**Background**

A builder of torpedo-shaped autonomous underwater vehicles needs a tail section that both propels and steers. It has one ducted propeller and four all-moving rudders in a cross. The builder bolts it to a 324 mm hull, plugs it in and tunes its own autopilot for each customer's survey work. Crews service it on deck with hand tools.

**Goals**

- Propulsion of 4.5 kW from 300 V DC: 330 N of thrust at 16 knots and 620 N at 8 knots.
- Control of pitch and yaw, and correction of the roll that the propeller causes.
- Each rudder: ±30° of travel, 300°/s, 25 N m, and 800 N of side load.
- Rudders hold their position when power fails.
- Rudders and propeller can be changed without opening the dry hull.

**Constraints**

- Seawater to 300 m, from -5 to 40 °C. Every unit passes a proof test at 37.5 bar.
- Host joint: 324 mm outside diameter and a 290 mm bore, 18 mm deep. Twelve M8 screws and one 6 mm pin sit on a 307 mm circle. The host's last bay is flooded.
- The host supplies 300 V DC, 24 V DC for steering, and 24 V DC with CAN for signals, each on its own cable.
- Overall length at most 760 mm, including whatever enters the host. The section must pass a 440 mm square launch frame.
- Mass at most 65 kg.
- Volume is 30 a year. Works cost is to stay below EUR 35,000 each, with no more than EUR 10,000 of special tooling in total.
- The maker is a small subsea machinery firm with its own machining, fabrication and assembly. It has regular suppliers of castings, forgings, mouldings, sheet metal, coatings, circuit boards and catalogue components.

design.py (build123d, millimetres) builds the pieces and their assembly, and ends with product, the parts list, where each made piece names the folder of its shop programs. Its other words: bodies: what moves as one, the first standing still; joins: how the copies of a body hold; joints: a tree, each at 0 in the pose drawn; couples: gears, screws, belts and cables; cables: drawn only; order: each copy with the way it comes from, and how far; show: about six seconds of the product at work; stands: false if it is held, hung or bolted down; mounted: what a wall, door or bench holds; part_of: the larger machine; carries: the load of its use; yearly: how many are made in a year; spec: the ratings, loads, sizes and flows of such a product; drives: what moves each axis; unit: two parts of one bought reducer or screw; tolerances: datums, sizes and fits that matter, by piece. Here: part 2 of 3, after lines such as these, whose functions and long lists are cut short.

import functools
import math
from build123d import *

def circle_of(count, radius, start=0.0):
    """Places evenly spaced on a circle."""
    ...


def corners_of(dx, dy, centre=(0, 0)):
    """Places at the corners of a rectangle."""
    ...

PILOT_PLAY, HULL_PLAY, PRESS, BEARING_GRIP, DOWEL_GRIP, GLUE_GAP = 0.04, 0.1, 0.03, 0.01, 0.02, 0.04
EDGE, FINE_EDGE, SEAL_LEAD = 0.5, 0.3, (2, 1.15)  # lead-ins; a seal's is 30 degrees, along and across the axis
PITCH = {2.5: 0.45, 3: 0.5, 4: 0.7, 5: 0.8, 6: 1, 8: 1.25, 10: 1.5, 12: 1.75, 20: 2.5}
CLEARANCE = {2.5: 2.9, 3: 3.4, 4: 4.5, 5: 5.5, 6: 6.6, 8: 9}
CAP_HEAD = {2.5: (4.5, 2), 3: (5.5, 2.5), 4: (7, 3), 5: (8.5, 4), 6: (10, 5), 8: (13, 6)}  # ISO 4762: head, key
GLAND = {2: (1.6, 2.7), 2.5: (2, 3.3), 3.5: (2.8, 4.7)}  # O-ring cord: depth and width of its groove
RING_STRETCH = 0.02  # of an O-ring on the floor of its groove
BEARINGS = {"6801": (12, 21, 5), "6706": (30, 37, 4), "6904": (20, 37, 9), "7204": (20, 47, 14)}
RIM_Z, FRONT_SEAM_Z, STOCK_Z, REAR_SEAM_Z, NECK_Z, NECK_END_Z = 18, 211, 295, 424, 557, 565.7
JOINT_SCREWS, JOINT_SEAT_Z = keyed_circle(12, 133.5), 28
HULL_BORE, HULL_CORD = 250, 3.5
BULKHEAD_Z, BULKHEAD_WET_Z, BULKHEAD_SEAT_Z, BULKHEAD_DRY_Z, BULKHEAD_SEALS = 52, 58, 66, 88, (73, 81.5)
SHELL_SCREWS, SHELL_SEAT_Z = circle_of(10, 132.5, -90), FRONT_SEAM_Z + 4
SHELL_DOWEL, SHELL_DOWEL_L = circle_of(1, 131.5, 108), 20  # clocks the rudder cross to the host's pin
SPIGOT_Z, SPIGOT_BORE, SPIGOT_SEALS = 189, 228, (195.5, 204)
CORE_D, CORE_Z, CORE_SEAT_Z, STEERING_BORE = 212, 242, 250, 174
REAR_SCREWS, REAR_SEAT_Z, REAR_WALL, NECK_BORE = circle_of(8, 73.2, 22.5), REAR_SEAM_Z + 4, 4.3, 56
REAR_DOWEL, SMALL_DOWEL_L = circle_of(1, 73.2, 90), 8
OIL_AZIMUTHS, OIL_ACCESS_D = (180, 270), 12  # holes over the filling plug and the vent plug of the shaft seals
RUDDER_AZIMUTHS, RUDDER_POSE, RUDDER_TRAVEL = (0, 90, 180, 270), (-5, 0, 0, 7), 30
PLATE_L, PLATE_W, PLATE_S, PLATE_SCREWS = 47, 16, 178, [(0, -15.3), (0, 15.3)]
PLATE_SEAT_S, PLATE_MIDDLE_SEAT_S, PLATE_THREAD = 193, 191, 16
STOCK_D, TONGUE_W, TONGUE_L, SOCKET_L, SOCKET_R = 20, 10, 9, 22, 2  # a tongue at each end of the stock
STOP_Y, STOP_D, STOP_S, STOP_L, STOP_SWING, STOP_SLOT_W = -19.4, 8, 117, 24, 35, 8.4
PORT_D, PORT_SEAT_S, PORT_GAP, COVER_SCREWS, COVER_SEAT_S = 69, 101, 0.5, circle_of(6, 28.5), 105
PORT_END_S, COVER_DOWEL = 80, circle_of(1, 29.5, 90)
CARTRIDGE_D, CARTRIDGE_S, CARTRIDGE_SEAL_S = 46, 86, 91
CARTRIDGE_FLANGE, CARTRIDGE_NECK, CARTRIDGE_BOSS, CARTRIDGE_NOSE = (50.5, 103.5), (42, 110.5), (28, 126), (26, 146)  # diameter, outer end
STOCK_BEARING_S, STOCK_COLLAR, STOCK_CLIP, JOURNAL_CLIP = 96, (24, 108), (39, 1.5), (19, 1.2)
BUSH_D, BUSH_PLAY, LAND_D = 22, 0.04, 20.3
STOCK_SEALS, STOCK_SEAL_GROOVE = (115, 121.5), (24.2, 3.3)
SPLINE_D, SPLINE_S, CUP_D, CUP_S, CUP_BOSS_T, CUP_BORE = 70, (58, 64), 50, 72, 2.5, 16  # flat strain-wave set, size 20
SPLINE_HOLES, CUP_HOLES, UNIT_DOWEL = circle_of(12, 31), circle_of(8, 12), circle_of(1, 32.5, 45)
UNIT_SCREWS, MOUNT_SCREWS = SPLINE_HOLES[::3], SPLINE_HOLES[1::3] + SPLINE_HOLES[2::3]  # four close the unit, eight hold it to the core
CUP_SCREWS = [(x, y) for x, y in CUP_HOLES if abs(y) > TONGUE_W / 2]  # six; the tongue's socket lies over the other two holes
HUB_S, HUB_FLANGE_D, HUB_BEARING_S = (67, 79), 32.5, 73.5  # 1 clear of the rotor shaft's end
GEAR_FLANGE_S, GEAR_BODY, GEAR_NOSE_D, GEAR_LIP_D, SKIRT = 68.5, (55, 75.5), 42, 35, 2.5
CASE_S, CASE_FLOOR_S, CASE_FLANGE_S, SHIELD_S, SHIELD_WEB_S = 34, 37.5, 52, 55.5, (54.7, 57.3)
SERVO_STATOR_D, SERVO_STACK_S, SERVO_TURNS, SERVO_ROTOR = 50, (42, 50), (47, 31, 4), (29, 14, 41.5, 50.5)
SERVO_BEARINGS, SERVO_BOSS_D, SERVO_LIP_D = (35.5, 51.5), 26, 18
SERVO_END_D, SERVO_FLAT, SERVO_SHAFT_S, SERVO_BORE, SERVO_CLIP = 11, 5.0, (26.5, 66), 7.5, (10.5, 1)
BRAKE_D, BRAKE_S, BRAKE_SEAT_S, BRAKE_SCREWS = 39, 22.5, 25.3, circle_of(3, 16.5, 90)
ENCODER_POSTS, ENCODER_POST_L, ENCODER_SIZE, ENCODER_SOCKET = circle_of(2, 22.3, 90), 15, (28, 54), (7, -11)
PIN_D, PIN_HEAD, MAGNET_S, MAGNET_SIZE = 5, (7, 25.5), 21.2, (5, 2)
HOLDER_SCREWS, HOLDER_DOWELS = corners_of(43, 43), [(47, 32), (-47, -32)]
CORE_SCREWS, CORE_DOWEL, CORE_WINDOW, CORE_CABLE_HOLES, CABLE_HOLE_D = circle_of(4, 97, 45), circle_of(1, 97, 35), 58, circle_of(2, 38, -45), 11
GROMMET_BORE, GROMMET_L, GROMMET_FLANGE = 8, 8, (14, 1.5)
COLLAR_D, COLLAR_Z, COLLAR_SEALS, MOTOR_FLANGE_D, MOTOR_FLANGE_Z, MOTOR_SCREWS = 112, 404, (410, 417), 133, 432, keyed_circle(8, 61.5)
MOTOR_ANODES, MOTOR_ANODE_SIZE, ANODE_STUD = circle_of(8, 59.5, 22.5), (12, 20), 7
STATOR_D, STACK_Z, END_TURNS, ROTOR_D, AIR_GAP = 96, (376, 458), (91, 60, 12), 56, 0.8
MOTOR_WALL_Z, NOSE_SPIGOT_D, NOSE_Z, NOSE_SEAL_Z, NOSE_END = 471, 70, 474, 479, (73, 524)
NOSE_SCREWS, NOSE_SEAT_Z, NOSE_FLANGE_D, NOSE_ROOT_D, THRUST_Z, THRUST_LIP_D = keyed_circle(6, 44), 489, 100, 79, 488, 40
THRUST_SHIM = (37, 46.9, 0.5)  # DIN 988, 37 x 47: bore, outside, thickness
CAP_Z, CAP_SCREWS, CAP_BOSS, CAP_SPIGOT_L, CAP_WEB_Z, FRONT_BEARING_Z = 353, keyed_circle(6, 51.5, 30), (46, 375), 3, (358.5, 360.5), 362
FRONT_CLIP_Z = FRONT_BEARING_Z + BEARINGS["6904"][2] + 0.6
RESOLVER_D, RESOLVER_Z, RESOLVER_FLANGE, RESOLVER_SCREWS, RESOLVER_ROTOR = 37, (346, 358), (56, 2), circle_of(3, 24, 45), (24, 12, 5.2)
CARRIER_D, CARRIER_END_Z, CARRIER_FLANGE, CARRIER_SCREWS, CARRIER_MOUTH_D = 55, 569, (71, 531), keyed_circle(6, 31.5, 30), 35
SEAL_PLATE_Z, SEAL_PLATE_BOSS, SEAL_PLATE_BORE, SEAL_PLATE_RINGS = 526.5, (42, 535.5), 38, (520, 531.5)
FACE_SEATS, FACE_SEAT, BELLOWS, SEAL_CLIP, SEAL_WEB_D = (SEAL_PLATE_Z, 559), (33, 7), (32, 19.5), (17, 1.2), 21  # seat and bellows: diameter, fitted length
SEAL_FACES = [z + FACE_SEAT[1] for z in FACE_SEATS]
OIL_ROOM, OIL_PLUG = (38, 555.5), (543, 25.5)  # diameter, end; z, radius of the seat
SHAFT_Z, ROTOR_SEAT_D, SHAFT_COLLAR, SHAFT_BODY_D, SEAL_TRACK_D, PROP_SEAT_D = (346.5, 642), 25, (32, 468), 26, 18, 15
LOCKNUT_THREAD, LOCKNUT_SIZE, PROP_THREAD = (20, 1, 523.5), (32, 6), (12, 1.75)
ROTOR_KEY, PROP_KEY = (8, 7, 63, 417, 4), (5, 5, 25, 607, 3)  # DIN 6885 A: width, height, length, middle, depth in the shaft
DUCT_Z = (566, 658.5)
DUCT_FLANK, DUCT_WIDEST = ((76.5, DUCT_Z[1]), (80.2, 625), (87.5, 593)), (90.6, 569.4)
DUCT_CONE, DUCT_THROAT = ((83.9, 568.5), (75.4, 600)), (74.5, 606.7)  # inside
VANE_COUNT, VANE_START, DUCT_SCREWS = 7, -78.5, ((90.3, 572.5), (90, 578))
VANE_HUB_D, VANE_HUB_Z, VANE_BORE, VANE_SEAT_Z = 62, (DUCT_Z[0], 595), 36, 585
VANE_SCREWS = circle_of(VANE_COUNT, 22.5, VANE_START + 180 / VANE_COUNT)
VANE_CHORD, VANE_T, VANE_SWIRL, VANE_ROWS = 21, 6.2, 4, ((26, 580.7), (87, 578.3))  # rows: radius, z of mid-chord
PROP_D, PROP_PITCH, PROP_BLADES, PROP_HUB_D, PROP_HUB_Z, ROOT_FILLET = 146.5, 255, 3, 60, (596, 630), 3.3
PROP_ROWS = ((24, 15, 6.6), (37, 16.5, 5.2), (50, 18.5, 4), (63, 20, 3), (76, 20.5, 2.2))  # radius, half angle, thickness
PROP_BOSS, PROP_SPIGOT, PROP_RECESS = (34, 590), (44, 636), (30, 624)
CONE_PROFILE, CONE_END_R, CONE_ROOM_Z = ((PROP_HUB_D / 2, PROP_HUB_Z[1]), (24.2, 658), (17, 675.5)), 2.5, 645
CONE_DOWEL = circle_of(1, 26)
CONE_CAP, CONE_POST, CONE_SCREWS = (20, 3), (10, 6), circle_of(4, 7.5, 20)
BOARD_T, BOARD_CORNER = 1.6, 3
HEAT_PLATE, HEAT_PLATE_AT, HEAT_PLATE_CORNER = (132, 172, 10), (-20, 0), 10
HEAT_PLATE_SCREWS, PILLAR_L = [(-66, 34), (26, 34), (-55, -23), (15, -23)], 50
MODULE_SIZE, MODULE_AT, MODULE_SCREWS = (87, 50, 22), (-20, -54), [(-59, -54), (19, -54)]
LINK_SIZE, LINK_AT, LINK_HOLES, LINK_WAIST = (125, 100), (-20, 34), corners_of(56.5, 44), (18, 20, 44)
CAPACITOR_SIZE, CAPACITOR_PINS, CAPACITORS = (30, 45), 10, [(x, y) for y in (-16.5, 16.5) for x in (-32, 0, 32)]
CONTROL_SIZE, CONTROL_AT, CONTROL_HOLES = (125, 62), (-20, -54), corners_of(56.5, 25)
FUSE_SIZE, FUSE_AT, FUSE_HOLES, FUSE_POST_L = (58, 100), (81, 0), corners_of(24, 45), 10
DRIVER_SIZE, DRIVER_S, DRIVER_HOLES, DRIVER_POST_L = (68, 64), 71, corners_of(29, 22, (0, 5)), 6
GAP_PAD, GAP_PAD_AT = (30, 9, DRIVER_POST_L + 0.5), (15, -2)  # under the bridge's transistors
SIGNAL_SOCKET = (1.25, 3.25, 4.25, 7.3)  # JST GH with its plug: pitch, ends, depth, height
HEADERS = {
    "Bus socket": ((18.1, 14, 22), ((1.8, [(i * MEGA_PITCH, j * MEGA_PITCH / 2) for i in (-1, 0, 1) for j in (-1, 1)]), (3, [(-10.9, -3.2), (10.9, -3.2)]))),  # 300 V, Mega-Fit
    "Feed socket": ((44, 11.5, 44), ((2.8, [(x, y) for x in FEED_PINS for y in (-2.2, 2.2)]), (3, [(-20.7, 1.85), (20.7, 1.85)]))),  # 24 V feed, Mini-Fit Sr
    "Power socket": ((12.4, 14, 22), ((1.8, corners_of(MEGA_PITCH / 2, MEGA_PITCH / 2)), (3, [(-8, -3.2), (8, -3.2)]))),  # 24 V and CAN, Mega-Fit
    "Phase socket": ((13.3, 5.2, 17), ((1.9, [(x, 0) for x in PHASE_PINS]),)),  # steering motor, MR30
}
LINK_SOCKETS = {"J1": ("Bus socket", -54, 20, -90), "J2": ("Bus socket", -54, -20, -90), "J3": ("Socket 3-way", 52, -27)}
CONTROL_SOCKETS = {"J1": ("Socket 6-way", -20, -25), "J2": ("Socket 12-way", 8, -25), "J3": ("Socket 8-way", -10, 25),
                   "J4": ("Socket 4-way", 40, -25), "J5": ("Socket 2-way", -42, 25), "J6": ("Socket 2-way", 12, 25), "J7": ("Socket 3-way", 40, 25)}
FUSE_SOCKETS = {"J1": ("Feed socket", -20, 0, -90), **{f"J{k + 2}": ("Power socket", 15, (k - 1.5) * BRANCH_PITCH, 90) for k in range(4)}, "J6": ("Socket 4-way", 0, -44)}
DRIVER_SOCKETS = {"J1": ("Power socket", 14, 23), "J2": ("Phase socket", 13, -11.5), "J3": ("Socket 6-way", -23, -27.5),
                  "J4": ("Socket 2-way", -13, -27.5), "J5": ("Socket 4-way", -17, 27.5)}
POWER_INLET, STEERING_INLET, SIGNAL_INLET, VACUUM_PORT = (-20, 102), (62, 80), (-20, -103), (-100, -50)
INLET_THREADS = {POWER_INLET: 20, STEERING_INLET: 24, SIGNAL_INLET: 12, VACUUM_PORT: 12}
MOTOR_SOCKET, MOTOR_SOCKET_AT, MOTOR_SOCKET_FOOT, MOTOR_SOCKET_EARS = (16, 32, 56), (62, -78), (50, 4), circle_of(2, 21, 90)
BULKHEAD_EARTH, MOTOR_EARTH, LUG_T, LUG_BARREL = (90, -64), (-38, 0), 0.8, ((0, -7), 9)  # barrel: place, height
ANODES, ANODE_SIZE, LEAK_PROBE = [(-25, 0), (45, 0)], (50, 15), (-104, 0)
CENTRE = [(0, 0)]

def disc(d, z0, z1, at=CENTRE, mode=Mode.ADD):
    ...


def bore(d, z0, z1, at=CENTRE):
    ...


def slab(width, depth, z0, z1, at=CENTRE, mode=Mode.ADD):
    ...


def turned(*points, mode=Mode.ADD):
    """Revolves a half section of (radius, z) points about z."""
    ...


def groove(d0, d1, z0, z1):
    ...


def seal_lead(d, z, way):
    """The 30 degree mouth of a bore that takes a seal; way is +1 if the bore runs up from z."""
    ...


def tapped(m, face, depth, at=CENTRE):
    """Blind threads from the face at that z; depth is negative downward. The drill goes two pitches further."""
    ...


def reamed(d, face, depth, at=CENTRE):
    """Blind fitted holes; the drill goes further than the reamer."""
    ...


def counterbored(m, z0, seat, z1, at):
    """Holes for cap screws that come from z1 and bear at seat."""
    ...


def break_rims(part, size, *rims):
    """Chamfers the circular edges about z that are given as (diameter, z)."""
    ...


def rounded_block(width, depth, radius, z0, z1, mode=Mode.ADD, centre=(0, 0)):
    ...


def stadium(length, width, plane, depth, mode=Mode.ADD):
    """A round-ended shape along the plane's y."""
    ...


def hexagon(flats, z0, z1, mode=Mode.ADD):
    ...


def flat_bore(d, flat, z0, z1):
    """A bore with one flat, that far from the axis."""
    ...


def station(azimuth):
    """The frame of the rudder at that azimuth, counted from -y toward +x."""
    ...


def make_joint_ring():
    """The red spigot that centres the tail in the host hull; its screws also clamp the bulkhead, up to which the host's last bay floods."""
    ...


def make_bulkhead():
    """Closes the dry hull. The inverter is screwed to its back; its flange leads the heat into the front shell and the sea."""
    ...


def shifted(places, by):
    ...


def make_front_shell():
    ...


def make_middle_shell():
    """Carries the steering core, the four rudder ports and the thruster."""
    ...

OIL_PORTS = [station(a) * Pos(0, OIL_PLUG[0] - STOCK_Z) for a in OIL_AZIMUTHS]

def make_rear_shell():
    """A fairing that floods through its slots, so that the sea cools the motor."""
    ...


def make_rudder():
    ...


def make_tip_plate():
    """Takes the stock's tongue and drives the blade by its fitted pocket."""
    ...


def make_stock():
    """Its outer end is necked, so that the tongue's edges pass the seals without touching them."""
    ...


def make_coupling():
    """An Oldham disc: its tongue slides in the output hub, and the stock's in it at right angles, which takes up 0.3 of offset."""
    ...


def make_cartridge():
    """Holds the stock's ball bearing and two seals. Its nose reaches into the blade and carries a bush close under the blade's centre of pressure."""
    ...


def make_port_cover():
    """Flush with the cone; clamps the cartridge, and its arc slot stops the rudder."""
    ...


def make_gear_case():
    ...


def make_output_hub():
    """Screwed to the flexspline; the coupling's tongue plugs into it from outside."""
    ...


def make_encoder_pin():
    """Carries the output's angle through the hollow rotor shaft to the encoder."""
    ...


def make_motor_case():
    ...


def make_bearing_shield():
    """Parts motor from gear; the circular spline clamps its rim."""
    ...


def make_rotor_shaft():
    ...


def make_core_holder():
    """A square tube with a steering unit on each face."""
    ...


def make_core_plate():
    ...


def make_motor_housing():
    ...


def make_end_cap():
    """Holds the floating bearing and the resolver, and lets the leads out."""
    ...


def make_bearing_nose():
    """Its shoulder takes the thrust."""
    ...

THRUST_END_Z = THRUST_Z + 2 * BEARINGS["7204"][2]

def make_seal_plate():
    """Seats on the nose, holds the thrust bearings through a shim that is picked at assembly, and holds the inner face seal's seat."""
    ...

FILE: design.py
def make_seal_carrier():
    """Holds the outer face seal's seat and the oil between the two seals. Either seal alone bears the full depth.
    The room is filled to four fifths: the air above the oil takes up its expansion."""
    body, (pilot, pilot_z) = CARRIER_D - PILOT_PLAY, SEAL_PLATE_BOSS
    with BuildPart() as carrier:
        disc(CARRIER_FLANGE[0], SEAL_PLATE_Z, CARRIER_FLANGE[1])
        disc(body, CARRIER_FLANGE[1], CARRIER_END_Z)
        bore(pilot, SEAL_PLATE_Z, pilot_z + 0.5)
        bore(OIL_ROOM[0], pilot_z, OIL_ROOM[1])
        bore(SEAL_WEB_D, OIL_ROOM[1], FACE_SEATS[1])
        bore(FACE_SEAT[0], FACE_SEATS[1], SEAL_FACES[1])
        bore(CARRIER_MOUTH_D, SEAL_FACES[1], CARRIER_END_Z)
        seal_lead(pilot, SEAL_PLATE_Z, 1)
        break_rims(carrier, EDGE, CARRIER_FLANGE, (body, CARRIER_END_Z), (FACE_SEAT[0], SEAL_FACES[1]), (CARRIER_MOUTH_D, CARRIER_END_Z))
        bore(CLEARANCE[4], SEAL_PLATE_Z, CARRIER_FLANGE[1], CARRIER_SCREWS)
        tapped(4, CARRIER_END_Z, -10.5, VANE_SCREWS)
        with Locations(*OIL_PORTS):
            bore(6, 0, OIL_PLUG[1])
            bore(OIL_ACCESS_D, OIL_PLUG[1], CARRIER_D)
    return carrier.part


def key_plane(key, seat):
    """The floor of a keyway that opens toward +x."""
    return Plane((seat / 2 - key[4], 0, key[3]), x_dir=(0, 1, 0), z_dir=(1, 0, 0))


def make_main_shaft():
    journal = BEARINGS["7204"][0] + BEARING_GRIP
    nose, seat = RESOLVER_ROTOR[1] - 0.02, PROP_SEAT_D - 0.02
    with BuildPart() as shaft:
        disc(nose, SHAFT_Z[0], RESOLVER_Z[1])
        disc(journal, RESOLVER_Z[1], THRUST_END_Z - 2)
        disc(ROTOR_SEAT_D + PRESS, FRONT_BEARING_Z + BEARINGS["6904"][2], STACK_Z[1])
        disc(SHAFT_COLLAR[0], STACK_Z[1], SHAFT_COLLAR[1])
        disc(SHAFT_BODY_D, SHAFT_COLLAR[1], THRUST_Z)
        disc(LOCKNUT_THREAD[0], THRUST_END_Z - 2, LOCKNUT_THREAD[2])
        disc(SEAL_TRACK_D, LOCKNUT_THREAD[2], PROP_BOSS[1])
        disc(seat, PROP_BOSS[1], PROP_RECESS[1] - 1)
        disc(PROP_THREAD[0], PROP_RECESS[1] - 1, SHAFT_Z[1])
        break_rims(shaft, EDGE, (nose, SHAFT_Z[0]), (journal, RESOLVER_Z[1]), (ROTOR_SEAT_D, FRONT_BEARING_Z + BEARINGS["6904"][2]), (seat, PROP_RECESS[1] - 1), (SEAL_TRACK_D, PROP_BOSS[1]))
        break_rims(shaft, 0.8, (LOCKNUT_THREAD[0], LOCKNUT_THREAD[2]))
        break_rims(shaft, 1.2, (PROP_THREAD[0], SHAFT_Z[1]))
        groove(LOCKNUT_THREAD[0] - 1.6, SHAFT_BODY_D, THRUST_END_Z - 2.5, THRUST_END_Z)  # thread reliefs
        groove(PROP_THREAD[0] - 2.6, PROP_SEAT_D, PROP_RECESS[1] - 1, PROP_RECESS[1] + 2.5)
        for z in SEAL_FACES:  # DIN 471, 18
            groove(SEAL_CLIP[0], SHAFT_BODY_D, z + BELLOWS[1] - 0.1, z + BELLOWS[1] + SEAL_CLIP[1])
        stadium(ROTOR_KEY[2], ROTOR_KEY[0], key_plane(ROTOR_KEY, ROTOR_SEAT_D), ROTOR_KEY[1], Mode.SUBTRACT)
        stadium(PROP_KEY[2], PROP_KEY[0], key_plane(PROP_KEY, PROP_SEAT_D), PROP_KEY[1], Mode.SUBTRACT)
        slab(4, 2 * nose, SHAFT_Z[0], RESOLVER_Z[1], [(RESOLVER_ROTOR[2] - 0.02 + 2, 0)], Mode.SUBTRACT)
        tapped(5, SHAFT_Z[0], 12)
        tapped(6, SHAFT_Z[1], -12)
    return shaft.part


def blade_section(x, z, chord, thickness, angle):
    """A teardrop across the radius at x, nose forward; its chord leans from +z toward +y by angle."""
    turns = [math.pi / 2 + 2 * math.pi * k / 28 for k in range(28)]
    points = [(thickness / 2.06 * math.copysign(abs(math.sin(t)) ** 0.8, math.sin(t)) * (1 - 0.25 * math.cos(t)), chord / 2 * math.cos(t)) for t in turns]
    place = Pos(x, 0, z) * Rot(-angle, 0, 0)
    return Face(Wire([Edge.make_spline([(place * Pos(0, y, h)).position for y, h in points], periodic=True, parameters=list(range(29)))]))


def bladed(part, blade, count, start, hub_d):
    """Sets the blades round the hub and blends their roots."""
    with PolarLocations(0, count, start):
        add(blade)
    roots = [e for e in part.edges().filter_by(GeomType.BSPLINE) if all(abs(math.hypot((e @ t).X, (e @ t).Y) - hub_d / 2) < 0.01 for t in (0.2, 0.5, 0.8))]
    fillet(roots, ROOT_FILLET)


def duct_cone(z):
    (r0, z0), (r1, z1) = DUCT_CONE
    return r0 + (r1 - r0) * (z - z0) / (z1 - z0)


@functools.cache
def make_vane_ring():
    """Seven vanes carry the duct and give the water a little swirl against the propeller's."""
    with BuildPart() as vane:
        loft([blade_section(x, z, VANE_CHORD, VANE_T, VANE_SWIRL) for x, z in VANE_ROWS], ruled=True)
        turned(*[(duct_cone(z), z) for z in VANE_HUB_Z], *[(0, z) for z in VANE_HUB_Z[::-1]], mode=Mode.INTERSECT)
    with BuildPart() as ring:
        with Locations(Rot(0, 0, VANE_START + 180 / VANE_COUNT)):
            disc(VANE_HUB_D, *VANE_HUB_Z)
        bladed(ring, vane.part, VANE_COUNT, VANE_START, VANE_HUB_D)
        bore(CARRIER_D, VANE_HUB_Z[0], CARRIER_END_Z)
        bore(VANE_BORE, *VANE_HUB_Z)
        break_rims(ring, EDGE, (CARRIER_D, VANE_HUB_Z[0]))
        counterbored(4, CARRIER_END_Z, VANE_SEAT_Z, VANE_HUB_Z[1], VANE_SCREWS)
        with Locations(*duct_screw_places()):
            tapped(2.5, -5, -10)
    return ring.part


def duct_screw_places():
    return [Rot(0, 0, VANE_START + 360 * k / VANE_COUNT) * Pos(r, 0, z) * Rot(0, 90, 0) for k in range(VANE_COUNT) for r, z in DUCT_SCREWS]


@functools.cache
def make_propeller():
    """Right-handed, of constant pitch. At 2,800 r/min and 15 N m at most it pushes about 330 N at 16 knots, 480 N at 12 and 620 N at 8."""
    sections = []
    for r, half, thickness in PROP_ROWS:
        across, along = 2 * r * math.tan(math.radians(half)), PROP_PITCH * half / 180
        sections.append(blade_section(r, sum(PROP_HUB_Z) / 2, math.hypot(across, along), thickness, math.degrees(math.atan2(across, along))))
    with BuildPart() as blade:
        loft(sections)
        disc(PROP_D, *PROP_HUB_Z, mode=Mode.INTERSECT)
    with BuildPart() as propeller:
        disc(PROP_HUB_D, *PROP_HUB_Z)
        bladed(propeller, blade.part, PROP_BLADES, 180 / PROP_BLADES, PROP_HUB_D)
        disc(*PROP_BOSS, PROP_HUB_Z[0])
        disc(PROP_SPIGOT[0] - PILOT_PLAY, PROP_HUB_Z[1], PROP_SPIGOT[1])
        bore(PROP_SEAT_D, PROP_BOSS[1], PROP_RECESS[1])
        bore(*PROP_RECESS, PROP_SPIGOT[1])
        break_rims(propeller, FINE_EDGE, PROP_BOSS, PROP_SPIGOT, (PROP_SEAT_D, PROP_BOSS[1]))
        reamed(3 - DOWEL_GRIP, PROP_HUB_Z[1], -4, CONE_DOWEL)
        slab(PROP_KEYWAY, PROP_KEY[0], PROP_BOSS[1], PROP_RECESS[1], [(PROP_KEYWAY / 2, 0)], Mode.SUBTRACT)
    return propeller.part


PROP_KEYWAY = PROP_SEAT_D / 2 + 2.3
SUNK_HEAD = (4.7, 1.1)  # DIN 7991, M2.5: head, depth of its cone


def make_duct():
    with BuildPart() as duct:
        with BuildSketch(Plane.XZ):
            with BuildLine():
                flank = ThreePointArc(*DUCT_FLANK)
                TangentArc(flank @ 1, DUCT_WIDEST, tangent=flank % 1)
                TangentArc(DUCT_WIDEST, DUCT_CONE[0], tangent=(0, -1))
                cone = Line(*DUCT_CONE)
                TangentArc(cone @ 1, DUCT_THROAT, tangent=cone % 1)
                Polyline(DUCT_THROAT, (DUCT_THROAT[0], DUCT_Z[1]), DUCT_FLANK[0])
            make_face()
        revolve(axis=Axis.Z)
        break_rims(duct, FINE_EDGE, (2 * DUCT_FLANK[0][0], DUCT_Z[1]), (2 * DUCT_THROAT[0], DUCT_Z[1]))
        with Locations(*duct_screw_places()):
            bore(CLEARANCE[2.5], -12, 0)
            with Locations((0, 0, -SUNK_HEAD[1])):
                Cone(1.25, 1.25 + 2, 2, align=(Align.CENTER, Align.CENTER, Align.MIN), mode=Mode.SUBTRACT)
    return duct.part


def make_hub_cone():
    base, end = CONE_PROFILE[0][1], CONE_PROFILE[2][1]
    with BuildPart() as cone:
        with BuildSketch(Plane.XZ) as section:
            with BuildLine():
                ThreePointArc(*CONE_PROFILE)
                Polyline(CONE_PROFILE[2], (0, end), (0, base), CONE_PROFILE[0])
            make_face()
            fillet(section.vertices().group_by(Axis.Y)[-1].sort_by(Axis.X)[-1], CONE_END_R)
        revolve(axis=Axis.Z)
        bore(PROP_SPIGOT[0], base, PROP_SPIGOT[1] + 0.5)
        bore(PROP_RECESS[0], base, CONE_ROOM_Z)
        bore(CLEARANCE[6], base, end)
        break_rims(cone, EDGE, (PROP_SPIGOT[0], base))
        tapped(2.5, end, -6, CONE_SCREWS)
        bore(3.1, base, base + 5, CONE_DOWEL)
    return cone.part


def make_cone_cap():
    """The seat of the central screw, held to the cone by four small ones."""
    z = CONE_PROFILE[2][1]
    with BuildPart() as cap:
        disc(CONE_CAP[0], z, z + CONE_CAP[1])
        disc(CONE_POST[0], z, z + CONE_POST[1])
        bore(CLEARANCE[6], z, z + CONE_POST[1])
        break_rims(cap, FINE_EDGE, (CONE_CAP[0], z + CONE_CAP[1]))
        bore(CLEARANCE[2.5], z, z + CONE_CAP[1], CONE_SCREWS)
    return cap.part


# ================================================================ electrics
HEAT_PLATE_Z = BULKHEAD_DRY_Z + HEAT_PLATE[2]
PILLARS = shifted(LINK_HOLES, LINK_AT) + shifted(CONTROL_HOLES, CONTROL_AT)
DECK_Z = HEAT_PLATE_Z + PILLAR_L


def make_heat_plate():
    with BuildPart() as plate:
        rounded_block(*HEAT_PLATE[:2], HEAT_PLATE_CORNER, BULKHEAD_DRY_Z, HEAT_PLATE_Z, centre=HEAT_PLATE_AT)
        counterbored(5, BULKHEAD_DRY_Z, HEAT_PLATE_Z - 6, HEAT_PLATE_Z, HEAT_PLATE_SCREWS)
        bore(4, BULKHEAD_DRY_Z, HEAT_PLATE_Z, PILLARS + MODULE_SCREWS)
    return plate.part


def socket_holes(sockets):
    """For the pins and pegs of the power sockets."""
    for kind, x, y, *turn in sockets.values():
        if kind in HEADERS:
            with Locations(Pos(x, y) * Rot(0, 0, sum(turn))):
                for d, places in HEADERS[kind][1]:
                    bore(d, 0, BOARD_T, places)


def bare_board(size, holes, hole_d, sockets):
    with BuildPart() as board:
        rounded_block(*size, BOARD_CORNER, 0, BOARD_T)
        bore(hole_d, 0, BOARD_T, holes)
        socket_holes(sockets)
    return board.part


def link_outline():
    """The waisted outline of the capacitor board."""
    (w, h), (depth, inner, outer) = [v / 2 for v in LINK_SIZE], LINK_WAIST
    side = [(w, h), (outer, h), (inner, h - depth + 3), (-inner, h - depth + 3), (-outer, h), (-w, h)]
    return side + [(-x, -y) for x, y in side]


def make_capacitor_board():
    with BuildPart() as board:
        with BuildSketch():
            Polygon(*link_outline(), align=None)
        extrude(amount=BOARD_T)
        bore(4.3, 0, BOARD_T, LINK_HOLES)
        bore(2, 0, BOARD_T, [(x, y + side * CAPACITOR_PINS / 2) for x, y in CAPACITORS for side in (-1, 1)])
        socket_holes(LINK_SOCKETS)
    return board.part


def make_control_board():
    return bare_board(CONTROL_SIZE, CONTROL_HOLES, 4.3, CONTROL_SOCKETS)


def make_fuse_board():
    return bare_board(FUSE_SIZE, FUSE_HOLES, 3.2, FUSE_SOCKETS)


def make_driver_board():
    return bare_board(DRIVER_SIZE, DRIVER_HOLES, 3.2, DRIVER_SOCKETS)


def encoder_outline():
    """Its corners are cut to pass the core's bore."""
    w, h = [v / 2 for v in ENCODER_SIZE]
    end = [(w, h - 6), (w - 8, h), (8 - w, h), (-w, h - 6)]
    return end + [(-x, -y) for x, y in end]


def make_encoder_board():
    with BuildPart() as board:
        with BuildSketch():
            Polygon(*encoder_outline(), align=None)
        extrude(amount=BOARD_T)
        bore(2.7, 0, BOARD_T, ENCODER_POSTS)
    return board.part


# ================================================================ bought parts
@functools.cache
def make_screw(m, length):
    """ISO 4762."""
    head, key = CAP_HEAD[m]
    tip = min(0.12 * m, 0.6)
    with BuildPart() as screw:
        turned((0, -length), (m / 2 - tip, -length), (m / 2, tip - length), (m / 2, 0), (head / 2, 0), (head / 2, 0.9 * m), (head / 2 - 0.09 * m, m), (0, m))
        hexagon(key, 0.45 * m, m, Mode.SUBTRACT)
    return screw.part


def make_duct_screw():
    with BuildPart() as screw:
        turned((0, -14), (1, -14), (1.25, -13.75), (1.25, -SUNK_HEAD[1]), (SUNK_HEAD[0] / 2, 0), (0, 0))
        hexagon(1.5, -1, 0, Mode.SUBTRACT)
    return screw.part


@functools.cache
def make_ring(inside, outside, height, edge=0.0):
    """A washer, sleeve or magnet, standing on z = 0."""
    with BuildPart() as ring:
        disc(outside, 0, height)
        if inside:
            bore(inside, 0, height)
        if edge:
            chamfer(ring.edges().filter_by(GeomType.CIRCLE), edge)
    return ring.part


def make_dowel(d, length):
    return make_ring(0, d, length, d / 10)


@functools.cache
def make_o_ring(inside, cord):
    with BuildPart() as ring:
        Torus((inside + cord) / 2, cord / 2)
    return ring.part


def hull_seal(d, cord):
    """The O-ring as it lies stretched in a groove of a spigot that enters a bore of d."""
    return make_o_ring(d - 2 * GLAND[cord][0], cord)


@functools.cache
def make_bearing(number, ring):
    """The inner ring, or the outer ring with balls and shields."""
    d, outside, width = BEARINGS[number]
    split_d = d + 0.32 * (outside - d)
    with BuildPart() as part:
        if ring == "inner":
            disc(split_d, 0, width)
            bore(d, 0, width)
        else:
            disc(outside, 0, width)
            bore(split_d + 0.4, 0, width)
        break_rims(part, FINE_EDGE, *[(d if ring == "inner" else outside, z) for z in (0, width)])
    return part.part


def make_circlip(inside, outside, thickness):
    with BuildPart() as clip:
        disc(outside, 0, thickness)
        bore(inside, 0, thickness)
        slab(outside / 2, inside / 6, 0, thickness, [(outside / 3, 0)], Mode.SUBTRACT)
    return clip.part


def make_circular_spline():
    with BuildPart() as spline:
        disc(SPLINE_D, *SPLINE_S)
        bore(CUP_D + 0.2, *SPLINE_S)
        break_rims(spline, FINE_EDGE, *[(SPLINE_D, s) for s in SPLINE_S])
        bore(CLEARANCE[3], *SPLINE_S, SPLINE_HOLES)
    return spline.part


def make_flexspline():
    with BuildPart() as cup:
        disc(CUP_D, SPLINE_S[0], CUP_S)
        bore(CUP_D - 1.6, SPLINE_S[0], CUP_S - 0.8)
        disc(HUB_FLANGE_D, CUP_S - CUP_BOSS_T, CUP_S)
        bore(CUP_BORE, SPLINE_S[0], CUP_S)
        break_rims(cup, FINE_EDGE, (CUP_BORE, CUP_S))
        bore(CLEARANCE[4], SPLINE_S[0], CUP_S, CUP_HOLES)
    return cup.part


def make_wave_generator():
    with BuildPart() as plug:
        disc(CUP_D - 1.8, *SPLINE_S)
        flat_bore(SERVO_END_D, SERVO_FLAT, *SPLINE_S)
        for s in SPLINE_S:  # the race of its thin ball bearing
            groove(CUP_D - 11, CUP_D - 5, s - 0.6, s + 0.6)
    return plug.part


def make_stator(d, stack, turns, bore_d, slots):
    """A wound stator: the stack with its slots, and the end turns."""
    with BuildPart() as stator:
        disc(turns[0], stack[0] - turns[2], stack[1] + turns[2])
        bore(turns[1], stack[0] - turns[2], stack[1] + turns[2])
        fillet(stator.edges().filter_by(GeomType.CIRCLE), turns[2] / 3)
        disc(d, *stack)
        bore(bore_d, *stack)
        break_rims(stator, FINE_EDGE, *[(d, z) for z in stack])
        with PolarLocations(bore_d / 2, slots):
            slab(1, d / 40, *stack, mode=Mode.SUBTRACT)
    return stator.part


def make_main_rotor():
    with BuildPart() as rotor:
        disc(ROTOR_D, *STACK_Z)
        bore(ROTOR_SEAT_D, *STACK_Z)
        break_rims(rotor, EDGE, *[(d, z) for d in (ROTOR_D, ROTOR_SEAT_D) for z in STACK_Z])
        slab(ROTOR_SEAT_D / 2 + 3.3, ROTOR_KEY[0], *STACK_Z, [(ROTOR_SEAT_D / 4 + 1.65, 0)], Mode.SUBTRACT)
    return rotor.part


BRAKE_DISC_S = (30.5, 32.3)


def make_brake_magnet():
    with BuildPart() as brake:
        disc(BRAKE_D, BRAKE_S, CASE_S)
        bore(16, BRAKE_S, CASE_S)
        bore(28, BRAKE_DISC_S[0] - 0.1, BRAKE_DISC_S[1] + 0.1)
        counterbored(2.5, CASE_S, BRAKE_SEAT_S, BRAKE_S, BRAKE_SCREWS)
    return brake.part


def make_brake_disc():
    with BuildPart() as rotor:
        disc(27, *BRAKE_DISC_S)
        disc(15, SERVO_SHAFT_S[0] + 0.5, CASE_S - 0.5)
        flat_bore(SERVO_END_D, SERVO_FLAT, SERVO_SHAFT_S[0], CASE_S)
    return rotor.part


def make_resolver_stator():
    with BuildPart() as stator:
        disc(RESOLVER_D, *RESOLVER_Z)
        disc(RESOLVER_FLANGE[0], CAP_Z - RESOLVER_FLANGE[1], CAP_Z)
        bore(RESOLVER_ROTOR[0] + 0.6, *RESOLVER_Z)
        bore(CLEARANCE[3], *RESOLVER_Z, RESOLVER_SCREWS)
    return stator.part


def make_resolver_rotor():
    with BuildPart() as rotor:
        disc(RESOLVER_ROTOR[0], *RESOLVER_Z)
        break_rims(rotor, FINE_EDGE, *[(RESOLVER_ROTOR[0], z) for z in RESOLVER_Z])
        flat_bore(*RESOLVER_ROTOR[1:], *RESOLVER_Z)
        bore(RESOLVER_ROTOR[1] + 0.6, RESOLVER_Z[1] - 0.4, RESOLVER_Z[1])
    return rotor.part


def make_wave_spring():
    """Preloads the floating bearing."""
    d, t = BEARINGS["6904"][1] - 1, 0.5
    rise = FRONT_BEARING_Z - CAP_WEB_Z[1] - t + 0.2
    wave = [(d * (k / 12 - 0.5), rise / 2 * (1 - math.cos(k * math.pi / 3))) for k in range(-1, 14)]
    with BuildPart() as spring:
        with BuildSketch(Plane.XZ):
            with BuildLine():
                lower, upper = Spline(*wave), Spline(*[(x, z + t) for x, z in wave])
                Line(lower @ 0, upper @ 0)
                Line(lower @ 1, upper @ 1)
            make_face()
        extrude(amount=d, both=True)
        disc(d, -1, 3, mode=Mode.INTERSECT)
        bore(d - 6, -1, 3)
    return spring.part


def make_locknut():
    """KM 4."""
    d, height = LOCKNUT_SIZE
    with BuildPart() as nut:
        turned((LOCKNUT_THREAD[0] / 2, 0), (d / 2 - 3, 0), (d / 2, 1.5), (d / 2, height), (LOCKNUT_THREAD[0] / 2, height))
        with PolarLocations(d / 2, 4):
            slab(4, 4, 0, height, mode=Mode.SUBTRACT)
    return nut.part


def make_prop_nut():
    """ISO 7040, M12."""
    with BuildPart() as nut:
        hexagon(18, 0, 10.8)
        turned((0, 0), (9, 0), (10.4, 1.1), (10.4, 9.7), (9, 10.8), (0, 10.8), mode=Mode.INTERSECT)
        turned((0, 10.8), (8.45, 10.8), (7.2, 14.4), (0, 14.4))
        bore(PROP_THREAD[0], 0, 14.4)
    return nut.part


def make_seal_bellows():
    """The turning half of a face seal: carbon ring, spring and bellows, squeezed 5 from its free length."""
    r, length, grip = BELLOWS[0] / 2, BELLOWS[1], SEAL_TRACK_D / 2 - PRESS
    with BuildPart() as seal:
        turned((r - 6, 0), (r - 3, 0), (r - 3, 2), (r, 2), (r, 7), (r - 2, 8), (r - 2, length - 5), (r, length - 4), (r, length), (grip, length), (grip, length - 9), (r - 6, length - 10))
    return seal.part


def make_key(key):
    with BuildPart() as part:
        stadium(key[2], key[0], Plane.XY, key[1])
        chamfer(part.edges().group_by(Axis.Z)[0], 0.2)
    return part.part


def make_plug(m, length, head, height):
    """A socket plug with a bonded seal under its head."""
    with BuildPart() as plug:
        disc(m, -length, 0)
        disc(head, 0, height)
        break_rims(plug, EDGE, (m, -length), (head, height))
        hexagon(m / 2 + 1, height / 3, height, Mode.SUBTRACT)
    return plug.part


def make_inlet(m, flats, contacts, pin, sunk=False):
    """A watertight bulkhead connector with a face seal, its contacts in a threaded sleeve: pins, or sockets sunk out of a finger's reach."""
    places = circle_of(contacts, (flats - 8 - pin) / 2 - sunk)
    with BuildPart() as inlet:
        disc(m, -(BULKHEAD_DRY_Z - BULKHEAD_WET_Z) - 2, 0)
        hexagon(flats, 0, 9)
        disc(flats - 2, 9, 40)
        bore(flats - 6, 26, 40)
        disc(pin + 3 * sunk, 26, 38, places)
        if sunk:
            bore(pin, 14, 38, places)
        slab(2, 2, 26, 40, [((flats - 6) / 2 * math.cos(math.pi / contacts), (flats - 6) / 2 * math.sin(math.pi / contacts))])
    return inlet.part


def make_grommet():
    with BuildPart() as grommet:
        disc(GROMMET_FLANGE[0], -GROMMET_FLANGE[1], 0)
        disc(CABLE_HOLE_D + 0.3, 0, GROMMET_L)
        bore(GROMMET_BORE, -GROMMET_FLANGE[1], GROMMET_L)
        break_rims(grommet, EDGE, (CABLE_HOLE_D + 0.3, GROMMET_L), (GROMMET_BORE, GROMMET_L), (GROMMET_BORE, -GROMMET_FLANGE[1]))
    return grommet.part


def make_anode():
    with BuildPart() as anode:
        disc(ANODE_SIZE[0], 0, ANODE_SIZE[1])
        fillet(anode.edges().sort_by(Axis.Z)[-1], 5)
        counterbored(6, 0, 6, ANODE_SIZE[1], CENTRE)
    return anode.part


def make_motor_anode():
    with BuildPart() as anode:
        hexagon(MOTOR_ANODE_SIZE[0] - 2, 0, 4)
        disc(MOTOR_ANODE_SIZE[0], 4, MOTOR_ANODE_SIZE[1])
        fillet(anode.edges().sort_by(Axis.Z)[-1], 2)
        disc(5, -ANODE_STUD, 0)
    return anode.part


def make_leak_probe():
    with BuildPart() as probe:
        rounded_block(12, 26, 2, 0, 4)
        slab(8, 6, 4, 8, [(0, -9)])
        bore(CLEARANCE[3], 0, 4)
    return probe.part


def make_power_module():
    length, width, height = MODULE_SIZE
    with BuildPart() as module:
        rounded_block(length, width, 4, 0, 6)
        rounded_block(length - 20, width, 2, 6, height - 5)
        slab(12, 14, 6, height, corners_of(length / 2 - 6, 15))  # terminals: DC at one end, phases at the other
        slab(24, 6, 6, height, [(8, 3 - width / 2)])  # control header
        bore(CLEARANCE[4], 0, height, shifted(MODULE_SCREWS, (-MODULE_AT[0], -MODULE_AT[1])))
    return module.part


def make_pillar():
    """M4, male and female."""
    with BuildPart() as pillar:
        hexagon(7, 0, PILLAR_L)
        disc(4, -8, 0)
        bore(4, PILLAR_L - 10, PILLAR_L)
    return pillar.part


def socket_size(kind):
    if kind in HEADERS:
        return HEADERS[kind][0]
    pitch, ends, depth, height = SIGNAL_SOCKET
    return pitch * int(kind.split()[1].partition("-")[0]) + ends, depth, height


@functools.cache
def make_socket(kind):
    """A keyed socket with its latched plug."""
    width, depth, height = socket_size(kind)
    with BuildPart() as socket:
        slab(width, depth, 0, 0.6 * height)
        slab(width - 1.2, depth - 1, 0.6 * height, height)
        slab(width / 3, 1.6, 0.4 * height, 0.9 * height, [(0, -depth / 2 if kind in HEADERS else depth / 2)])
    return socket.part


def make_motor_socket():
    """A flanged terminal block, wired from its sides, with the motor lead's plug on top."""
    (width, length, height), (foot, foot_t) = MOTOR_SOCKET, MOTOR_SOCKET_FOOT
    with BuildPart() as socket:
        rounded_block(width, foot, 3, 0, foot_t)
        slab(width, length, foot_t, 0.65 * height)
        slab(width - 2, length - 1, 0.65 * height, height)
        bore(CLEARANCE[4], 0, foot_t, MOTOR_SOCKET_EARS)
    return socket.part


def make_earth_lug():
    """A toothed ring lug, bent up."""
    place, height = LUG_BARREL
    with BuildPart() as lug:
        disc(8.5, 0, LUG_T)
        slab(5, -place[1], 0, LUG_T, [(0, place[1] / 2)])
        disc(5, 0, height, [place])
        bore(4.3, 0, LUG_T)
    return lug.part


def make_gap_pad():
    with BuildPart() as pad:
        slab(*GAP_PAD[:2], 0, GAP_PAD[2])
    return pad.part


def make_encoder_socket():
    width, depth, height = socket_size("Socket 4-way")
    with BuildPart() as socket:
        slab(width, 0.6 * height, -depth, 0)
        slab(width - 1.2, 0.4 * height, 0.5 - depth, -0.5, [(0, -height / 2)])
    return socket.part


# ================================================================ places
FLIP = Rot(180, 0, 0)
STATIONS = [station(a) for a in RUDDER_AZIMUTHS]
BLADES = [s * Rot(0, 0, pose) for s, pose in zip(STATIONS, RUDDER_POSE)]
HULL = [Location()]
LINK_PLACE, CONTROL_PLACE = Pos(*LINK_AT, DECK_Z), Pos(*CONTROL_AT, DECK_Z)
FUSE_PLACE = Pos(*FUSE_AT, BULKHEAD_DRY_Z + FUSE_POST_L)
DRIVER_PLACES = [Rot(0, 0, a) * Pos(0, -DRIVER_S, CORE_Z - DRIVER_POST_L) * FLIP for a in RUDDER_AZIMUTHS]
EARTH_PLACES = [Pos(*BULKHEAD_EARTH, BULKHEAD_DRY_Z), Pos(*MOTOR_EARTH, CAP_Z) * FLIP]

ENCODER_S = CASE_S - ENCODER_POST_L - BOARD_T
BOARDS = [("Capacitor board-1", LINK_PLACE, LINK_SOCKETS), ("Control board-1", CONTROL_PLACE, CONTROL_SOCKETS), ("Fuse board-1", FUSE_PLACE, FUSE_SOCKETS),
          *[(f"Driver board-{k + 1}", place, DRIVER_SOCKETS) for k, place in enumerate(DRIVER_PLACES)]]
SOCKETS = [(board, kind, place * Pos(x, y, BOARD_T) * Rot(0, 0, sum(turn))) for board, place, sockets in BOARDS for kind, x, y, *turn in sockets.values()]


def put(part, frames, z=0.0, at=CENTRE, flipped=False):
    """Copies of a part in each frame, at each place, at height z."""
    return [frame * Pos(x, y, z) * (FLIP if flipped else Location()) * part for frame in frames for x, y in at]


def stacked(part, frames, heights):
    return [frame * Pos(0, 0, z) * part for frame in frames for z in heights]


def sockets(kind):
    return [place * make_socket(kind) for _, other, place in SOCKETS if other == kind]


if __name__ == "__main__":
    THRUST_BEARINGS = (THRUST_Z, THRUST_Z + BEARINGS["7204"][2])
    assembly = Compound(children=[
        # hull
        Location() * make_front_shell(),  # Front shell-1
        Location() * make_middle_shell(),  # Middle shell-1
        Location() * make_rear_shell(),  # Rear shell-1
        Location() * make_joint_ring(),  # Joint ring-1
        Location() * make_bulkhead(),  # Bulkhead-1
        *stacked(hull_seal(HULL_BORE, HULL_CORD), HULL, BULKHEAD_SEALS + SPIGOT_SEALS),  # Hull O-ring
        *put(make_screw(8, 55), HULL, JOINT_SEAT_Z, JOINT_SCREWS, True),  # Joint screw
        *put(make_screw(6, 16), HULL, SHELL_SEAT_Z, SHELL_SCREWS),  # Shell screw
        *put(make_dowel(5, SHELL_DOWEL_L), HULL, FRONT_SEAM_Z - SHELL_DOWEL_L / 2, SHELL_DOWEL),  # Shell dowel
        *put(make_screw(5, 16), HULL, REAR_SEAT_Z, REAR_SCREWS),  # Rear screw
        *put(make_dowel(3, SMALL_DOWEL_L), HULL, REAR_SEAM_Z - SMALL_DOWEL_L / 2, REAR_DOWEL),  # Rear dowel
        *put(make_anode(), HULL, BULKHEAD_WET_Z, ANODES, True),  # Anode
        *put(make_screw(6, 16), HULL, BULKHEAD_WET_Z - 6, ANODES, True),  # Anode screw
        Pos(*VACUUM_PORT, BULKHEAD_WET_Z) * FLIP * make_plug(INLET_THREADS[VACUUM_PORT], 14, 19, 6),  # Vacuum plug-1
        # rudders
        *put(make_rudder(), BLADES),  # Rudder
        *put(make_tip_plate(), BLADES),  # Tip plate
        *put(make_screw(5, 30), BLADES, PLATE_SEAT_S, PLATE_SCREWS),  # Plate screw
        *put(make_screw(5, 16), BLADES, PLATE_MIDDLE_SEAT_S),  # Stock screw
        *put(make_dowel(STOP_D, STOP_L), BLADES, STOP_S, [(0, STOP_Y)]),  # Stop pin
        *put(make_stock(), BLADES),  # Stock
        *put(make_coupling(), BLADES),  # Coupling
        *put(make_cartridge(), STATIONS),  # Cartridge
        *put(make_ring(STOCK_D + BUSH_PLAY, BUSH_D + PRESS, CARTRIDGE_NOSE[1] - CARTRIDGE_BOSS[1], FINE_EDGE), STATIONS, CARTRIDGE_BOSS[1]),  # Stock bush
        *put(hull_seal(CARTRIDGE_D, 2.5), STATIONS, CARTRIDGE_SEAL_S),  # Cartridge O-ring
        *put(make_o_ring(STOCK_D - 0.4, 2.5), STATIONS, STOCK_SEALS[0]),  # Stock O-ring
        *put(make_ring(STOCK_D - 0.5, STOCK_SEAL_GROOVE[0] + 0.3, 2.6, 0.7), STATIONS, STOCK_SEALS[1] - 1.3),  # Stock seal
        *put(make_bearing("6904", "inner"), BLADES, STOCK_BEARING_S),  # Stock bearing inner
        *put(make_bearing("6904", "outer"), STATIONS, STOCK_BEARING_S),  # Stock bearing outer
        *put(make_circlip(33, *STOCK_CLIP), STATIONS, STOCK_BEARING_S - STOCK_CLIP[1]),  # Stock circlip
        *put(make_circlip(JOURNAL_CLIP[0], 23.5, JOURNAL_CLIP[1]), BLADES, STOCK_BEARING_S - JOURNAL_CLIP[1]),  # Journal circlip
        *put(make_dowel(3, SMALL_DOWEL_L), STATIONS, PORT_SEAT_S - SMALL_DOWEL_L / 2, COVER_DOWEL),  # Cover dowel
        *put(make_port_cover(), STATIONS),  # Port cover
        *put(make_screw(4, 12), STATIONS, COVER_SEAT_S, COVER_SCREWS),  # Cover screw
        # steering units
        *put(make_gear_case(), STATIONS),  # Gear case
        *put(make_output_hub(), BLADES),  # Output hub
        *put(make_bearing("6706", "inner"), BLADES, HUB_BEARING_S),  # Hub bearing inner
        *put(make_bearing("6706", "outer"), STATIONS, HUB_BEARING_S),  # Hub bearing outer
        *put(make_flexspline(), BLADES),  # Flexspline
        *put(make_screw(4, 8), BLADES, CUP_S - CUP_BOSS_T, CUP_SCREWS, True),  # Flexspline screw
        *put(make_circular_spline(), STATIONS),  # Circular spline
        *put(make_wave_generator(), STATIONS),  # Wave generator
        *put(make_circlip(SERVO_CLIP[0], 14.5, SERVO_CLIP[1]), STATIONS, SPLINE_S[1]),  # Rotor circlip
        *put(make_encoder_pin(), BLADES),  # Encoder pin
        *put(make_ring(0, *MAGNET_SIZE, 0.15), BLADES, MAGNET_S),  # Encoder magnet
        *put(make_motor_case(), STATIONS),  # Motor case
        *put(make_bearing_shield(), STATIONS),  # Bearing shield
        *put(make_stator(SERVO_STATOR_D, SERVO_STACK_S, SERVO_TURNS, SERVO_ROTOR[0] + 1, 12), STATIONS),  # Steering stator
        *put(make_ring(SERVO_ROTOR[1], SERVO_ROTOR[0], SERVO_ROTOR[3] - SERVO_ROTOR[2], 0.2), STATIONS, SERVO_ROTOR[2]),  # Steering rotor
        *put(make_rotor_shaft(), STATIONS),  # Rotor shaft
        *stacked(make_bearing("6801", "inner"), STATIONS, SERVO_BEARINGS),  # Rotor bearing inner
        *stacked(make_bearing("6801", "outer"), STATIONS, SERVO_BEARINGS),  # Rotor bearing outer
        *put(make_brake_magnet(), STATIONS),  # Brake magnet
        *put(make_brake_disc(), STATIONS),  # Brake disc
        *put(make_screw(2.5, 12), STATIONS, BRAKE_SEAT_S, BRAKE_SCREWS, True),  # Brake screw
        *put(make_ring(2.7, 4.5, ENCODER_POST_L), STATIONS, CASE_S - ENCODER_POST_L, ENCODER_POSTS),  # Encoder spacer
        *put(make_encoder_board(), STATIONS, ENCODER_S),  # Encoder board
        *put(make_encoder_socket(), STATIONS, ENCODER_S, [ENCODER_SOCKET]),  # Encoder socket
        *put(make_screw(2.5, 20), STATIONS, ENCODER_S, ENCODER_POSTS, True),  # Encoder screw
        *put(make_screw(3, 16), STATIONS, GEAR_FLANGE_S, UNIT_SCREWS),  # Unit screw
        *put(make_screw(3, 25), STATIONS, GEAR_FLANGE_S, MOUNT_SCREWS),  # Mount screw
        *put(make_dowel(3, 8), STATIONS, CASE_FLANGE_S - 4, UNIT_DOWEL),  # Unit dowel
        Location() * make_core_holder(),  # Core holder-1
        Location() * make_core_plate(),  # Core plate-1
        *put(make_screw(6, 20), HULL, CORE_Z, HOLDER_SCREWS, True),  # Holder screw
        *put(make_dowel(4, 12), HULL, CORE_SEAT_Z - 6, HOLDER_DOWELS),  # Holder dowel
        *put(make_screw(6, 20), HULL, CORE_Z, CORE_SCREWS, True),  # Core screw
        *put(make_dowel(5, 14), HULL, CORE_SEAT_Z - 6, CORE_DOWEL),  # Core dowel
        # thruster
        Location() * make_motor_housing(),  # Motor housing-1
        *stacked(hull_seal(COLLAR_D, 2.5), HULL, COLLAR_SEALS),  # Motor O-ring
        *put(make_screw(5, 20), HULL, MOTOR_FLANGE_Z, MOTOR_SCREWS),  # Motor screw
        *put(make_motor_anode(), HULL, MOTOR_FLANGE_Z, MOTOR_ANODES),  # Motor anode
        Location() * make_stator(STATOR_D, STACK_Z, END_TURNS, ROTOR_D + 2 * AIR_GAP, 12),  # Main stator-1
        Location() * make_main_rotor(),  # Main rotor-1
        Location() * make_main_shaft(),  # Main shaft-1
        key_plane(ROTOR_KEY, ROTOR_SEAT_D).location * make_key(ROTOR_KEY),  # Rotor key-1
        Location() * make_end_cap(),  # End cap-1
        *put(make_screw(4, 16), HULL, CAP_Z, CAP_SCREWS, True),  # Cap screw
        Pos(0, 0, FRONT_BEARING_Z) * make_bearing("6904", "inner"),  # Front bearing inner-1
        Pos(0, 0, FRONT_BEARING_Z) * make_bearing("6904", "outer"),  # Front bearing outer-1
        Pos(0, 0, CAP_WEB_Z[1]) * make_wave_spring(),  # Wave spring-1
        Pos(0, 0, FRONT_CLIP_Z) * make_circlip(33, *STOCK_CLIP),  # Front circlip-1
        Location() * make_resolver_stator(),  # Resolver stator-1
        Location() * make_resolver_rotor(),  # Resolver rotor-1
        *put(make_screw(3, 8), HULL, CAP_Z - RESOLVER_FLANGE[1], RESOLVER_SCREWS, True),  # Resolver screw
        Pos(0, 0, RESOLVER_Z[0] - 1.2) * make_ring(5.3, 15, 1.2),  # Shaft washer-1
        Pos(0, 0, RESOLVER_Z[0] - 1.2) * FLIP * make_screw(5, 12),  # Shaft screw-1
        Location() * make_bearing_nose(),  # Bearing nose-1
        Pos(0, 0, NOSE_SEAL_Z) * hull_seal(NOSE_SPIGOT_D, 2.5),  # Nose O-ring-1
        *put(make_screw(4, 12), HULL, NOSE_SEAT_Z, NOSE_SCREWS),  # Nose screw
        *stacked(make_bearing("7204", "inner"), HULL, THRUST_BEARINGS),  # Thrust bearing inner
        *stacked(make_bearing("7204", "outer"), HULL, THRUST_BEARINGS),  # Thrust bearing outer
        Pos(0, 0, THRUST_END_Z) * make_locknut(),  # Bearing nut-1
        Pos(0, 0, THRUST_END_Z) * make_ring(*THRUST_SHIM),  # Thrust shim-1
        Location() * make_seal_plate(),  # Seal plate-1
        Pos(0, 0, SEAL_PLATE_RINGS[0]) * hull_seal(BEARINGS["7204"][1], 2),  # Plate O-ring-1
        Location() * make_seal_carrier(),  # Seal carrier-1
        Pos(0, 0, SEAL_PLATE_RINGS[1]) * hull_seal(SEAL_PLATE_BOSS[0], 2),  # Carrier O-ring-1
        *put(make_screw(4, 16), HULL, CARRIER_FLANGE[1], CARRIER_SCREWS),  # Carrier screw
        *put(make_plug(6, 6, 10.5, 4), OIL_PORTS, OIL_PLUG[1]),  # Oil plug
        *stacked(make_ring(SEAL_TRACK_D + 1.5, FACE_SEAT[0] + 2 * PRESS, FACE_SEAT[1], FINE_EDGE), HULL, FACE_SEATS),  # Face seal seat
        *stacked(make_seal_bellows(), HULL, SEAL_FACES),  # Face seal bellows
        *stacked(make_circlip(SEAL_CLIP[0], 22, SEAL_CLIP[1]), HULL, [z + BELLOWS[1] for z in SEAL_FACES]),  # Seal circlip
        # duct and propeller
        Location() * make_vane_ring(),  # Vane ring-1
        *put(make_screw(4, 25), HULL, VANE_SEAT_Z, VANE_SCREWS),  # Vane screw
        Location() * make_duct(),  # Duct-1
        *put(make_duct_screw(), duct_screw_places()),  # Duct screw
        Location() * make_propeller(),  # Propeller-1
        key_plane(PROP_KEY, PROP_SEAT_D).location * make_key(PROP_KEY),  # Propeller key-1
        Pos(0, 0, PROP_RECESS[1]) * make_ring(13, 24, 2.5),  # Propeller washer-1
        Pos(0, 0, PROP_RECESS[1] + 2.5) * make_prop_nut(),  # Propeller nut-1
        Location() * make_hub_cone(),  # Hub cone-1
        *put(make_dowel(3, 8), HULL, PROP_HUB_Z[1] - 4, CONE_DOWEL),  # Cone dowel
        Location() * make_cone_cap(),  # Cone cap-1
        *put(make_screw(2.5, 8), HULL, CONE_PROFILE[2][1] + CONE_CAP[1], CONE_SCREWS),  # Cone cap screw
        Pos(0, 0, CONE_PROFILE[2][1] + CONE_POST[1]) * make_screw(6, 50),  # Cone screw-1
        # electrics
        Pos(*POWER_INLET, BULKHEAD_WET_Z) * FLIP * make_inlet(INLET_THREADS[POWER_INLET], 27, 2, 4, sunk=True),  # Power inlet-1
        Pos(*STEERING_INLET, BULKHEAD_WET_Z) * FLIP * make_inlet(INLET_THREADS[STEERING_INLET], 32, 4, 5),  # Steering inlet-1
        Pos(*SIGNAL_INLET, BULKHEAD_WET_Z) * FLIP * make_inlet(INLET_THREADS[SIGNAL_INLET], 19, 8, 1.6),  # Signal inlet-1
        Pos(*LEAK_PROBE, BULKHEAD_DRY_Z) * make_leak_probe(),  # Leak probe-1
        Pos(*LEAK_PROBE, BULKHEAD_DRY_Z + 4) * make_screw(3, 12),  # Probe screw-1
        Location() * make_heat_plate(),  # Heat plate-1
        *put(make_screw(5, 12), HULL, HEAT_PLATE_Z - 6, HEAT_PLATE_SCREWS),  # Heat plate screw
        Pos(*MODULE_AT, HEAT_PLATE_Z) * make_power_module(),  # Power module-1
        *put(make_screw(4, 14), HULL, HEAT_PLATE_Z + 6, MODULE_SCREWS),  # Module screw
        Pos(*MOTOR_SOCKET_AT, BULKHEAD_DRY_Z) * make_motor_socket(),  # Motor socket-1
        *put(make_screw(4, 12), HULL, BULKHEAD_DRY_Z + MOTOR_SOCKET_FOOT[1], shifted(MOTOR_SOCKET_EARS, MOTOR_SOCKET_AT)),  # Socket screw
        *put(make_earth_lug(), EARTH_PLACES),  # Earth lug
        *put(make_screw(4, 8), EARTH_PLACES, LUG_T),  # Earth screw
        *put(make_pillar(), HULL, HEAT_PLATE_Z, PILLARS),  # Pillar
        *put(make_screw(4, 10), HULL, DECK_Z + BOARD_T, PILLARS),  # Pillar screw
        LINK_PLACE * make_capacitor_board(),  # Capacitor board-1
        *put(make_ring(0, *CAPACITOR_SIZE, 1), [LINK_PLACE], -CAPACITOR_SIZE[1], CAPACITORS),  # Capacitor
        CONTROL_PLACE * make_control_board(),  # Control board-1
        FUSE_PLACE * make_fuse_board(),  # Fuse board-1
        *put(make_ring(3.2, 6, FUSE_POST_L), [FUSE_PLACE], -FUSE_POST_L, FUSE_HOLES),  # Fuse board spacer
        *put(make_screw(3, 20), [FUSE_PLACE], BOARD_T, FUSE_HOLES),  # Fuse board screw
        *put(make_driver_board(), DRIVER_PLACES),  # Driver board
        *put(make_ring(3.2, 6, DRIVER_POST_L), DRIVER_PLACES, -DRIVER_POST_L, DRIVER_HOLES),  # Driver spacer
        *put(make_gap_pad(), DRIVER_PLACES, -DRIVER_POST_L, [GAP_PAD_AT]),  # Gap pad
        *put(make_screw(3, 14), DRIVER_PLACES, BOARD_T, DRIVER_HOLES),  # Driver screw
        *put(make_grommet(), [Pos(0, 0, CORE_Z), Pos(0, 0, CAP_Z)], at=CORE_CABLE_HOLES),  # Grommet
        *sockets("Bus socket"),  # Bus socket
        *sockets("Feed socket"),  # Feed socket
        *sockets("Power socket"),  # Power socket
        *sockets("Phase socket"),  # Phase socket
        *sockets("Socket 2-way"),  # Socket 2-way
        *sockets("Socket 3-way"),  # Socket 3-way
        *sockets("Socket 4-way"),  # Socket 4-way
        *sockets("Socket 6-way"),  # Socket 6-way
        *sockets("Socket 8-way"),  # Socket 8-way
        *sockets("Socket 12-way"),  # Socket 12-way
    ])


# ================================================================ product
def copies(name, count, unit=0):
    """The copies of a piece that belong to one unit, if each unit has that many."""
    return [f"{name}-{unit * count + i + 1}" for i in range(count)]


def made(name, material="aluminium 6061-T6", finish="black anodised", **more):
    return {name: {"folder": name.lower().replace(" ", "_"), "material": material, "finish": finish, **more}}


def bought(name, what, finish=None, material=None, grams=None, **more):
    given = {"finish": finish, "material": material, "grams": grams, **more}
    return {name: {"bought": what, **{key: value for key, value in given.items() if value is not None}}}


def thread(male, d, z0, z1, pitch=None):
    return {"male": male, "d": d, "pitch": pitch or PITCH[d], "from": [0, 0, z0], "to": [0, 0, z1]}


def bearing_pair(name, what, grams):
    return {**bought(f"{name} inner", what, "steel", "bearing steel 100Cr6", round(0.3 * grams, 1)), **bought(f"{name} outer", what, "steel", "bearing steel 100Cr6", round(0.7 * grams, 1))}


def o_ring(name, d, cord):
    return bought(name, f"ORING {round((d - 2 * GLAND[cord][0]) * (1 - RING_STRETCH))}x{cord:g}", "black rubber", "rubber NBR")


def outward(azimuth, way=1):
    return [round(way * math.sin(math.radians(azimuth))), round(-way * math.cos(math.radians(azimuth))), 0]


def step(what, way, travel, **more):
    return {"put": [what] if isinstance(what, str) else what, "from": way, "travel": travel, **more}


def socket_copies(board=None):
    """(socket, its board) for the sockets of one board, or of all."""
    kinds = [kind for _, kind, _ in SOCKETS]
    return [(f"{kind}-{kinds[:i + 1].count(kind)}", on) for i, (on, kind, _) in enumerate(SOCKETS) if board in (None, on)]
